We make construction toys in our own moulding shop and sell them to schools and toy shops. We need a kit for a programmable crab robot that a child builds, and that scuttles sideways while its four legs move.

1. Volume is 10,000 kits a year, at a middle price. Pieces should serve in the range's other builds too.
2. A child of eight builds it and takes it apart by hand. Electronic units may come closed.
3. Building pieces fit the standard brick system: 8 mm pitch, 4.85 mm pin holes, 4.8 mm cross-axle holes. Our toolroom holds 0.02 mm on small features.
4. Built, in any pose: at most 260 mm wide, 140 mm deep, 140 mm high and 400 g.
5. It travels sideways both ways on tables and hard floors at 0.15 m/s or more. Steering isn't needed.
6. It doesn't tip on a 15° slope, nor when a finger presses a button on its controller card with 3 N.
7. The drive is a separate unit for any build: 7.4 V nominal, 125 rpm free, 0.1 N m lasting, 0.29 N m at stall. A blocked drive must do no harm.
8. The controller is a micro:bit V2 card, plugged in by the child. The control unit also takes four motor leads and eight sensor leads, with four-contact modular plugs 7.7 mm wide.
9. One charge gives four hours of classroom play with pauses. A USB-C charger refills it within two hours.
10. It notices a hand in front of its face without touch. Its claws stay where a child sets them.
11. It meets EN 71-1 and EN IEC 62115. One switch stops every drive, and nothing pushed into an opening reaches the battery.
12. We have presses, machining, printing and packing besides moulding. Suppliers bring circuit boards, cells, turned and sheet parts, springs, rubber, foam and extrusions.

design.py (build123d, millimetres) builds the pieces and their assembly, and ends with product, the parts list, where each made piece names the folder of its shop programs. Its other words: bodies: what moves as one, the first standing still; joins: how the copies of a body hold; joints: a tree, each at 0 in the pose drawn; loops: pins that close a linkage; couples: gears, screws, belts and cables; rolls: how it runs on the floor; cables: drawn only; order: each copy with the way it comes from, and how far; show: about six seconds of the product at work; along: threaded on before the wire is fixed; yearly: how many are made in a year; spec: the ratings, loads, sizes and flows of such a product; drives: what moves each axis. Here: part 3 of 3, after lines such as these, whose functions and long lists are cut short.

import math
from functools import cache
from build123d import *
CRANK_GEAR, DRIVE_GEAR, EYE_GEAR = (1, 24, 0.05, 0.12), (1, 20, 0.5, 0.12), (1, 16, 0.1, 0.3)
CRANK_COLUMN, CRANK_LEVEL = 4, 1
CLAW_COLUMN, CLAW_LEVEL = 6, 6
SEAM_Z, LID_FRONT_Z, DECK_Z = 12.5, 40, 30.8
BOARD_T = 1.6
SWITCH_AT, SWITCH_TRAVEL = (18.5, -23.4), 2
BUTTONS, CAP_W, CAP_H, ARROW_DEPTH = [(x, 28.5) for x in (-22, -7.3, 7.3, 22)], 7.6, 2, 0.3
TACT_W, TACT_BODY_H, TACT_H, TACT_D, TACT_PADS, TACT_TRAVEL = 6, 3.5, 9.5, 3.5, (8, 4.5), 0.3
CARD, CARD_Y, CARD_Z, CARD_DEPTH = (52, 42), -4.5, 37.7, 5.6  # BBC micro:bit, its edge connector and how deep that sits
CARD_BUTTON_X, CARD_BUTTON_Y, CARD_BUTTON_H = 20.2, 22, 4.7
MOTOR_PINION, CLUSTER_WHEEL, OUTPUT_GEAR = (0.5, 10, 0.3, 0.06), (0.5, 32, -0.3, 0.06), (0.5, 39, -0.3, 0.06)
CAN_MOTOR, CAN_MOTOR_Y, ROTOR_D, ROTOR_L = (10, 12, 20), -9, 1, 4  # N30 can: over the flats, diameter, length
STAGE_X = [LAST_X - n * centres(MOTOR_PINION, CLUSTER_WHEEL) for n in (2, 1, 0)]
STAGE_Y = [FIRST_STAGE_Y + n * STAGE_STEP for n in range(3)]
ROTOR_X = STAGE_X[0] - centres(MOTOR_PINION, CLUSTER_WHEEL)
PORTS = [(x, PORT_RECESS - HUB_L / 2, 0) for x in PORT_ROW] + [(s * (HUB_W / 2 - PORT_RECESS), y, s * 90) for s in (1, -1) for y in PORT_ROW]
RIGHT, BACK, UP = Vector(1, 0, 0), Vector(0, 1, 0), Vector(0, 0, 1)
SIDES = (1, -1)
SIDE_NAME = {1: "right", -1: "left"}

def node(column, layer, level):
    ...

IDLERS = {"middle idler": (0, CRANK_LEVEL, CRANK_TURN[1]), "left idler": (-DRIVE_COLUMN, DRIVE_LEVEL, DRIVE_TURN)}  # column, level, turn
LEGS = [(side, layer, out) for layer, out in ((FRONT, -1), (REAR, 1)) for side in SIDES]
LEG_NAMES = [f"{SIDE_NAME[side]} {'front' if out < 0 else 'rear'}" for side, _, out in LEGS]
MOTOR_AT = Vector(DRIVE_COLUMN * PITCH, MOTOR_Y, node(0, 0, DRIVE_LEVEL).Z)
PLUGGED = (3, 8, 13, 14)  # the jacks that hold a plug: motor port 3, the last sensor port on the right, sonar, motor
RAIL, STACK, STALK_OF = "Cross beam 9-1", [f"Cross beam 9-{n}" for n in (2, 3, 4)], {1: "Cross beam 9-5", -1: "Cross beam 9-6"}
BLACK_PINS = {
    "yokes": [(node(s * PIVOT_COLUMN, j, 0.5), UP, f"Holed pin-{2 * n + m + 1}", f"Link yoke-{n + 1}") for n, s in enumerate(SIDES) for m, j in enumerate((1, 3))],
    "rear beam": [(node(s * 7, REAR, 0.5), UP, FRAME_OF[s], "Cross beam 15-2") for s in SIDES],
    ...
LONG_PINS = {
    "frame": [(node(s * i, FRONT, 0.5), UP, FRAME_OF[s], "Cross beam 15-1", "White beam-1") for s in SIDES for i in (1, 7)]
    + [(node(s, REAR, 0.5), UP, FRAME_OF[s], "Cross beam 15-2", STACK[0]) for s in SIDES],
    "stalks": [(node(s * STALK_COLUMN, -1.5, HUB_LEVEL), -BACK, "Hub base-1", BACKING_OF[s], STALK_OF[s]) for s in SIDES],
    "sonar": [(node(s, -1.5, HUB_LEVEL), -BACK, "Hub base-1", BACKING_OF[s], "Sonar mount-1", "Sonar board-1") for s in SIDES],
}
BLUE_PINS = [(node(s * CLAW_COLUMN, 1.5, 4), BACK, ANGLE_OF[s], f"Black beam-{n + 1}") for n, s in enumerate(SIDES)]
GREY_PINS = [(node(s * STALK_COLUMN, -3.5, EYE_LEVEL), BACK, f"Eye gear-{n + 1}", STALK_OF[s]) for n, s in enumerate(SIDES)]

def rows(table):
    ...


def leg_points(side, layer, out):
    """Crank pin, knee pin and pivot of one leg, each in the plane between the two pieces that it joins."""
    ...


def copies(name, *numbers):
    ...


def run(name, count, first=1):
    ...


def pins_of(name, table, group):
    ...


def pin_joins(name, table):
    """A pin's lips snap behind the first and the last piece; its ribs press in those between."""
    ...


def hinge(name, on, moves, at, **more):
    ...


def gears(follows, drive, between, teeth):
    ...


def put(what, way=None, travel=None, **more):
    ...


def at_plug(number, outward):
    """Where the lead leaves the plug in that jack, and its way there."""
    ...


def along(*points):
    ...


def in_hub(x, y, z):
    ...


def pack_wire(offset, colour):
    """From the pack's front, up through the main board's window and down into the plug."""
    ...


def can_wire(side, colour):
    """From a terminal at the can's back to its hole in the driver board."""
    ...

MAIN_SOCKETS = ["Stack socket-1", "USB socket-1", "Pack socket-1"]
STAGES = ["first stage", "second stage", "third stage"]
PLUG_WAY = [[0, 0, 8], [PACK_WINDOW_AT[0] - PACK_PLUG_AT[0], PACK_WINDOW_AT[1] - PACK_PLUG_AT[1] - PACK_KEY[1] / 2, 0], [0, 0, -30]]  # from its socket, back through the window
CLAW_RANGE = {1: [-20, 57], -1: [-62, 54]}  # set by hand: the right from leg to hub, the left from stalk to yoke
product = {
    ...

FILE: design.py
    "joins": [
        *pin_joins("Black pin", rows(BLACK_PINS)), *pin_joins("Long pin", rows(LONG_PINS)), *pin_joins("Blue pin", BLUE_PINS), *pin_joins("Grey pin", GREY_PINS),
        *[[f"Holed pin-{n + 1}", f"{piece}-{n // 2 + 1}", "snap"] for n in range(4) for piece in ("Open frame", "Yellow beam")],
        # the smooth pins turn freely at both ends, and the knee pins snap into the legs as well
        *[[f"Smooth pin-{n + 1}", f"Link yoke-{n % 2 + 1}", "snap"] for n in range(4)],
        *[[f"Smooth pin-{n + first}", f"Link-{n}", "snap"] for n in range(1, 5) for first in (0, 4)],
        *[[f"Tan axle pin-{n}", f"Crank gear-{n}", "snap"] for n in range(1, 5)],
        *[[f"Claw shaft-{n}", f"Black beam-{n}", "snap"] for n in (1, 2)],
        *[[f"Tan axle pin-{n}", f"Leg-{n}", "press"] for n in range(1, 5)],
        *[[piece, f"Crank axle-{n}", "press"] for n in (1, 2) for piece in (f"Wheel rim-{n}", *copies("Crank gear", n, n + 2))],
        *[[f"Tyre-{n}", f"Wheel rim-{n}", "press"] for n in (1, 2)], ["Tail tyre-1", "Tail rim-1", "press"],  # stretched over the rim's ridge
        *[[piece, "Drive axle-1", "press"] for piece in ("Output gear-1", *run("Drive gear", 2))],
        *[[piece, "Idler axle-1", "press"] for piece in ("Crank gear-5", "Tail rim-1")], ["Drive gear-3", "Idler axle-2", "press"],
        *[[f"Blue axle pin-{n}", f"Claw beam-{n}", "press"] for n in range(1, 5)],
        *[[f"Blue axle pin-{n}", f"Pulley-{m}", "snap"] for pair in ((1, 2), (3, 4)) for n in pair for m in pair],  # the lips spring through both
        *[[f"Pulley-{n + 1}", f"Claw shaft-{n // 2 + 1}", "press"] for n in range(4)],
        *[[piece, "Output gear-1", "press"] for piece in ("Output disc-1", "Output cap-1")],
        ["Encoder magnet-1", "Output gear-1", "glue"], ["Motor pinion-1", "Motor shaft-1", "press"],
        *[[f"Jack-{n}", board, "solder"] for n, board in enumerate(["Main board-1"] * len(PORTS) + ["Sonar board-1", "Driver board-1"], 1)],
        *[[f"Plug-{n}", f"Jack-{jack}", "snap"] for n, jack in enumerate(PLUGGED, 1)],
        *[[f"Transducer can-{n}", "Sonar board-1", "solder"] for n in (1, 2)],
        *[[piece, "Main board-1", "solder"] for piece in (*MAIN_SOCKETS, *run("Tact switch body", 4))],
        *[[piece, "Top board-1", "solder"] for piece in ("Stack header-1", "Edge socket-1", "Slide switch body-1")],
        *[[f"Button cap-{n}", f"Tact switch plunger-{n}", "press"] for n in range(1, 5)],
        ["Stack header-1", "Stack socket-1", "press"], ["Coding board-1", "Edge socket-1", "press"], ["Pack plug-1", "Pack socket-1", "press"],  # spring contacts grip, and they unplug
        ["Switch knob-1", "Slide switch lever-1", "press"], ["Light guide-1", "Hub lid-1", "glue"],
        ["Pack pad-1", "Hub base-1", "glue"], *[["Cell pack-1", pad, "glue"] for pad in run("Pack pad", 2)],  # the pads are foam tape; the upper one insulates the pack from the board
    ],
    "joints": [
        hinge("motor", "frame", "output", MOTOR_AT),
        hinge("rotor", "frame", "rotor", MOTOR_AT + Vector(ROTOR_X, CAN_MOTOR_Y, 0)),
        *[hinge(stage, "frame", stage, MOTOR_AT + Vector(x, y, 0)) for stage, x, y in zip(STAGES, STAGE_X, STAGE_Y)],
        *[hinge(f"{SIDE_NAME[s]} crank", "frame", f"{SIDE_NAME[s]} crank", node(s * CRANK_COLUMN, 2, CRANK_LEVEL)) for s in SIDES],
        *[hinge(name, "frame", name, node(column, 2, level)) for name, (column, level, _) in IDLERS.items()],
        *[hinge(f"{name} leg", f"{SIDE_NAME[leg[0]]} crank", f"{name} leg", leg_points(*leg)[0]) for name, leg in zip(LEG_NAMES, LEGS)],
        *[hinge(f"{name} link", "frame", f"{name} link", leg_points(*leg)[2]) for name, leg in zip(LEG_NAMES, LEGS)],
        *[hinge(f"{SIDE_NAME[s]} claw", "frame", f"{SIDE_NAME[s]} claw", node(s * CLAW_COLUMN, 1.5, CLAW_LEVEL), range=CLAW_RANGE[s], holds_by=[f"Claw shaft-{n}", f"Black beam-{n}"])
          for n, s in enumerate(SIDES, 1)],
        {"name": "power switch", "type": "slide", "on": "frame", "moves": "switch", "at": in_hub(*SWITCH_AT, LID_FRONT_Z), "axis": [1, 0, 0], "range": [0, SWITCH_TRAVEL]},
        *[{"name": f"button {n}", "type": "slide", "on": "frame", "moves": f"button {n}", "at": in_hub(x, y, DECK_Z), "axis": [0, 0, -1], "range": [0, TACT_TRAVEL]}
          for n, (x, y) in enumerate(BUTTONS, 1)],
    ],
    "loops": [{"between": [f"{name} leg", f"{name} link"], "at": list(leg_points(*leg)[1]), "axis": [0, -1, 0]} for name, leg in zip(LEG_NAMES, LEGS)],
    "couples": [
        gears(STAGES[2], "motor", ["Cluster gear-3", "Output gear-1"], (MOTOR_PINION[1], OUTPUT_GEAR[1])),
        *[gears(STAGES[n - 1], STAGES[n], copies("Cluster gear", n, n + 1), (MOTOR_PINION[1], CLUSTER_WHEEL[1])) for n in (2, 1)],
        gears("rotor", STAGES[0], ["Motor pinion-1", "Cluster gear-1"], (MOTOR_PINION[1], CLUSTER_WHEEL[1])),
        gears("right crank", "motor", ["Crank gear-1", "Drive gear-1"], (CRANK_GEAR[1], DRIVE_GEAR[1])),
        gears("middle idler", "motor", ["Crank gear-5", "Drive gear-2"], (CRANK_GEAR[1], DRIVE_GEAR[1])),  # this gear also shares the right crank's load
        gears("left idler", "middle idler", ["Drive gear-3", "Crank gear-5"], (DRIVE_GEAR[1], CRANK_GEAR[1])),
        gears("left crank", "left idler", ["Crank gear-4", "Drive gear-3"], (CRANK_GEAR[1], DRIVE_GEAR[1])),
    ],
    "drives": [{"joint": "motor", "by": ["Motor can-1", "Motor shaft-1"], "rated": 0.1, "peak": 0.29, "speed": 750}],
    "rolls": {"along": [1, 0, 0], "wheels": [["right crank", "Tyre-1"], ["left crank", "Tyre-2"], ["middle idler", "Tail tyre-1"]], "driven_by": "right crank"},  # the toes row 8 above the floor
    # Rails: the 2S pack gives 6.4 to 8.4 V through a 2 A fuse and the transistor that the slide switch works, and feeds the four motor ports. The 3.3 V, 1 A converter
    # for the sensor ports and the hub's controller draws from that rail or from USB-C through a diode each, so the lamps show the charge with the switch off, and nothing
    # feeds back to the motors: the slide switch cuts every drive. It also switches the micro:bit's 3 V, which passes a diode.
    # USB-C, 5 V, charges the pack with 0.54 A at most (1 C), and with 0.36 A from a computer's port.
    # The motor lead brings the pack's voltage (1.2 A at stall) and I2C from motor port 3 to the driver board, whose bridge feeds the can through two short wires
    # and whose angle sensor reads the encoder magnet across an air gap. A resettable fuse (0.5 A held, 1 A trips) and a thermistor beside the can end a stall.
    # The sonar lead brings 3.3 V, trigger and echo from the last sensor port on the right; the sonar's own regulator bears a motor port's 8.4 V as well.
    # Both leads are flat four-core cable, 4.5 x 2.5, wired pin to pin; they are drawn round
    "cables": [
        {"d": 4, "finish": "black rubber", "through": [at_plug(13, True), *along((1, -26, 67), (10, -15, 73), (20, -13.5, 71.5), (29, -15.5, 60.5), (32, -9, 50), (36, 1, 47.5), (37.5, 14, 49.5),
                                                                               (40.5, 30, 45), (42.5, 43, 42), (40, 53.5, 37), (41, 60.5, 29), (49, 65, 24.5), (58.5, 65, 27.5), (62, 61, 36),
                                                                               (60, 57.5, 44.5), (54.5, 56.5, 53.5), (47, 54.5, 59), (40, 52, 63.5)), at_plug(8, False)]},
        {"d": 4, "finish": "black rubber", "through": [at_plug(3, True), *along((4, -18, 73), (-3, -16, 82), (-14, -12, 90), (-28, -4, 93), (-40, 10, 87), (-48, 25, 71), (-53, 40, 57),
                                                                              (-62, 57, 45), (-64, 69, 37)), at_plug(14, False)]},
        *[pack_wire(offset, colour) for offset, colour in ((1, "red"), (0, "black"), (-1, "white"))],  # plus, minus and thermistor, on the socket's pins 1, 2 and 3
        *[can_wire(side, colour) for side, colour in ((1, "red"), (-1, "black"))],
    ],
    "order": [
        put(run("Open frame", 2)),
        *[step for n, s in enumerate(SIDES, 1) for step in (put(run("Holed pin", 2, 2 * n - 1), RIGHT * s, 20), put(f"Yellow beam-{n}", RIGHT * s, 20))],
        put(pins_of("Black pin", BLACK_PINS, "yokes"), UP, 20), put(run("Link yoke", 2), UP, 30),
        put(pins_of("Black pin", BLACK_PINS, "rear beam") + pins_of("Long pin", LONG_PINS, "frame"), UP, 50), put(run("Cross beam 15", 2), UP, 50),
        *[step for n in (1, 2) for step in ({"group": f"wheel {n}", "steps": [put(f"Wheel rim-{n}"), put(f"Tyre-{n}", BACK, 30)]}, put(f"@wheel {n}", UP, 60))],
        put(run("Crank axle", 2), -BACK, 60),
        put(["White beam-1", STACK[0]], UP, 40),
        put(pins_of("Black pin", BLACK_PINS, "level 3"), UP, 40), put(["Cross beam 13-1", STACK[1]], UP, 40),
        put(pins_of("Black pin", BLACK_PINS, "level 4"), UP, 30), put([RAIL, STACK[2]], UP, 30),
        put(run("Crank gear", 2), -BACK, 20), put(run("Crank gear", 2, 3), BACK, 20),
        put(run("Idler axle", 2), -BACK, 60), put("Crank gear-5", BACK, 20), put("Drive gear-3", BACK, 20),
        put("Drive axle-1", BACK, 100), put("Drive gear-1", -BACK, 20), put("Drive gear-2", BACK, 60),
        {"group": "tail wheel", "steps": [put("Tail rim-1"), put("Tail tyre-1", BACK, 15)]}, put("@tail wheel", BACK, 45),
        *[step for first, way in ((1, -BACK), (3, BACK)) for step in (
            put(run("Smooth pin", 2, first), way, 20), put(run("Link", 2, first), way, 20),
            put(run("Smooth pin", 2, first + 4) + run("Tan axle pin", 2, first), way, 20), put(run("Leg", 2, first), way, 20))],
        put(pins_of("Black pin", BLACK_PINS, "angles"), path=[[0, 9, 0], [0, 0, 30]]), put(run("Blue angle beam", 2), path=[[0, 9, 0], [0, 0, 30]]),
        put(run("Blue pin", 2) + run("Claw shaft", 2), BACK, 60), put(run("Black beam", 2), BACK, 50),

        {"group": "main board", "steps": [put("Main board-1"), put(run("Jack", len(PORTS)) + MAIN_SOCKETS, UP, 20),
                                          *[put([f"Tact switch body-{n}", f"Tact switch plunger-{n}"], UP, 20) for n in range(1, 5)], put(run("Button cap", 4), UP, 20),
                                          put("Pack plug-1", path=PLUG_WAY)]},

        {"group": "top board", "steps": [put("Top board-1"), put("Edge socket-1", UP, 15), put(["Slide switch body-1", "Slide switch lever-1"], UP, 15), put("Stack header-1", -UP, 15)]},
        {"group": "lid", "steps": [put("Hub lid-1"), put("Light guide-1", -UP, 35)]},
        {"group": "driver", "steps": [put("Driver board-1"), put("Jack-14", -BACK, 15)]},
        {"group": "rotor", "steps": [put(["Motor can-1", "Motor shaft-1"]), put("Motor pinion-1", -BACK, 10)]},
        *[{"group": stage, "steps": [put(f"Gear pin-{n}"), put(f"Cluster gear-{n}", BACK, 15)]} for n, stage in enumerate(STAGES, 1)],
        {"group": "spindle", "steps": [put("Output gear-1"), put("Encoder magnet-1", BACK, 15), put("Output cap-1", BACK, 10), put("Output disc-1", -BACK, 10)]},
        # on the line these are laid in the lower case one by one and roll into mesh
        {"group": "train", "steps": [put("@rotor"), *[put(f"@{name}", -BACK if name == STAGES[0] else BACK, 30) for name in STAGES], put("@driver", BACK, 30), put("@spindle", RIGHT, 30)]},
        {"group": "motor", "steps": [put("Motor lower case-1"), put("@train", UP, 30), put("Motor upper case-1", UP, 30), put(run("Screw", 3, 5), -UP, 25)]},
        put(pins_of("Black pin", BLACK_PINS, "motor"), BACK, 20), put("@motor", BACK, 40),
        {"group": "hub", "steps": [put("Hub base-1"), put("Pack pad-1", UP, 35), put("Cell pack-1", UP, 35), put("Pack pad-2", UP, 35), put("@main board", UP, 35),
                                   put("@top board", UP, 25), put("Switch knob-1", UP, 10), put("@lid", UP, 40), put(run("Screw", 4), -UP, 45)]},
        put(pins_of("Black pin", BLACK_PINS, "hub"), UP, 30), put("@hub", UP, 60),

        *[put(copies(piece, n, n + 2), -BACK, 40) for piece, n in (("Claw beam", 2), ("Blue axle pin", 2), ("Pulley", 2), ("Pulley", 1), ("Blue axle pin", 1), ("Claw beam", 1))],
        put(pins_of("Long pin", LONG_PINS, "stalks") + pins_of("Long pin", LONG_PINS, "sonar"), -BACK, 30), put(run("Stalk angle beam", 2), -BACK, 30),
        put(pins_of("Black pin", BLACK_PINS, "stalks"), -BACK, 20), put(list(STALK_OF.values()), -BACK, 20), put(run("Grey pin", 2), -BACK, 20), put(run("Eye gear", 2), -BACK, 20),
        {"group": "sonar", "steps": [put("Sonar board-1"), put("Jack-13", -BACK, 15), *[put([f"Transducer can-{n}", f"Transducer mesh-{n}"], -BACK, 15) for n in (1, 2)], put("Sonar mount-1", UP, 25)]},
        put("@sonar", -BACK, 30),
        put("Plug-1", -BACK, 40), put("Plug-2", RIGHT, 50), put("Plug-3", UP, 80), put("Plug-4", -RIGHT, 60), put("Coding board-1", BACK, 50),
    ],
    "show": [
        {"move": {"power switch": SWITCH_TRAVEL, "right claw": 40, "left claw": 30}, "seconds": 0.7},
        {"move": {"motor": 864}, "seconds": 2.3, "steady": True},
        {"move": {"right claw": 0, "left claw": 0}, "seconds": 0.7},
        {"move": {"motor": 0}, "seconds": 2.3, "steady": True},
    ],
    "spec": {"grams": 340, "volts": 7.4, "run_hours": 4,
             "loads": [{"on": "Coding board-1", "newtons": 3, "way": [0, 0, -1], "at": in_hub(CARD_BUTTON_X, CARD_Y + CARD_BUTTON_Y, CARD_Z + BOARD_T / 2 + CARD_BUTTON_H)}]},  # a finger on button B
}
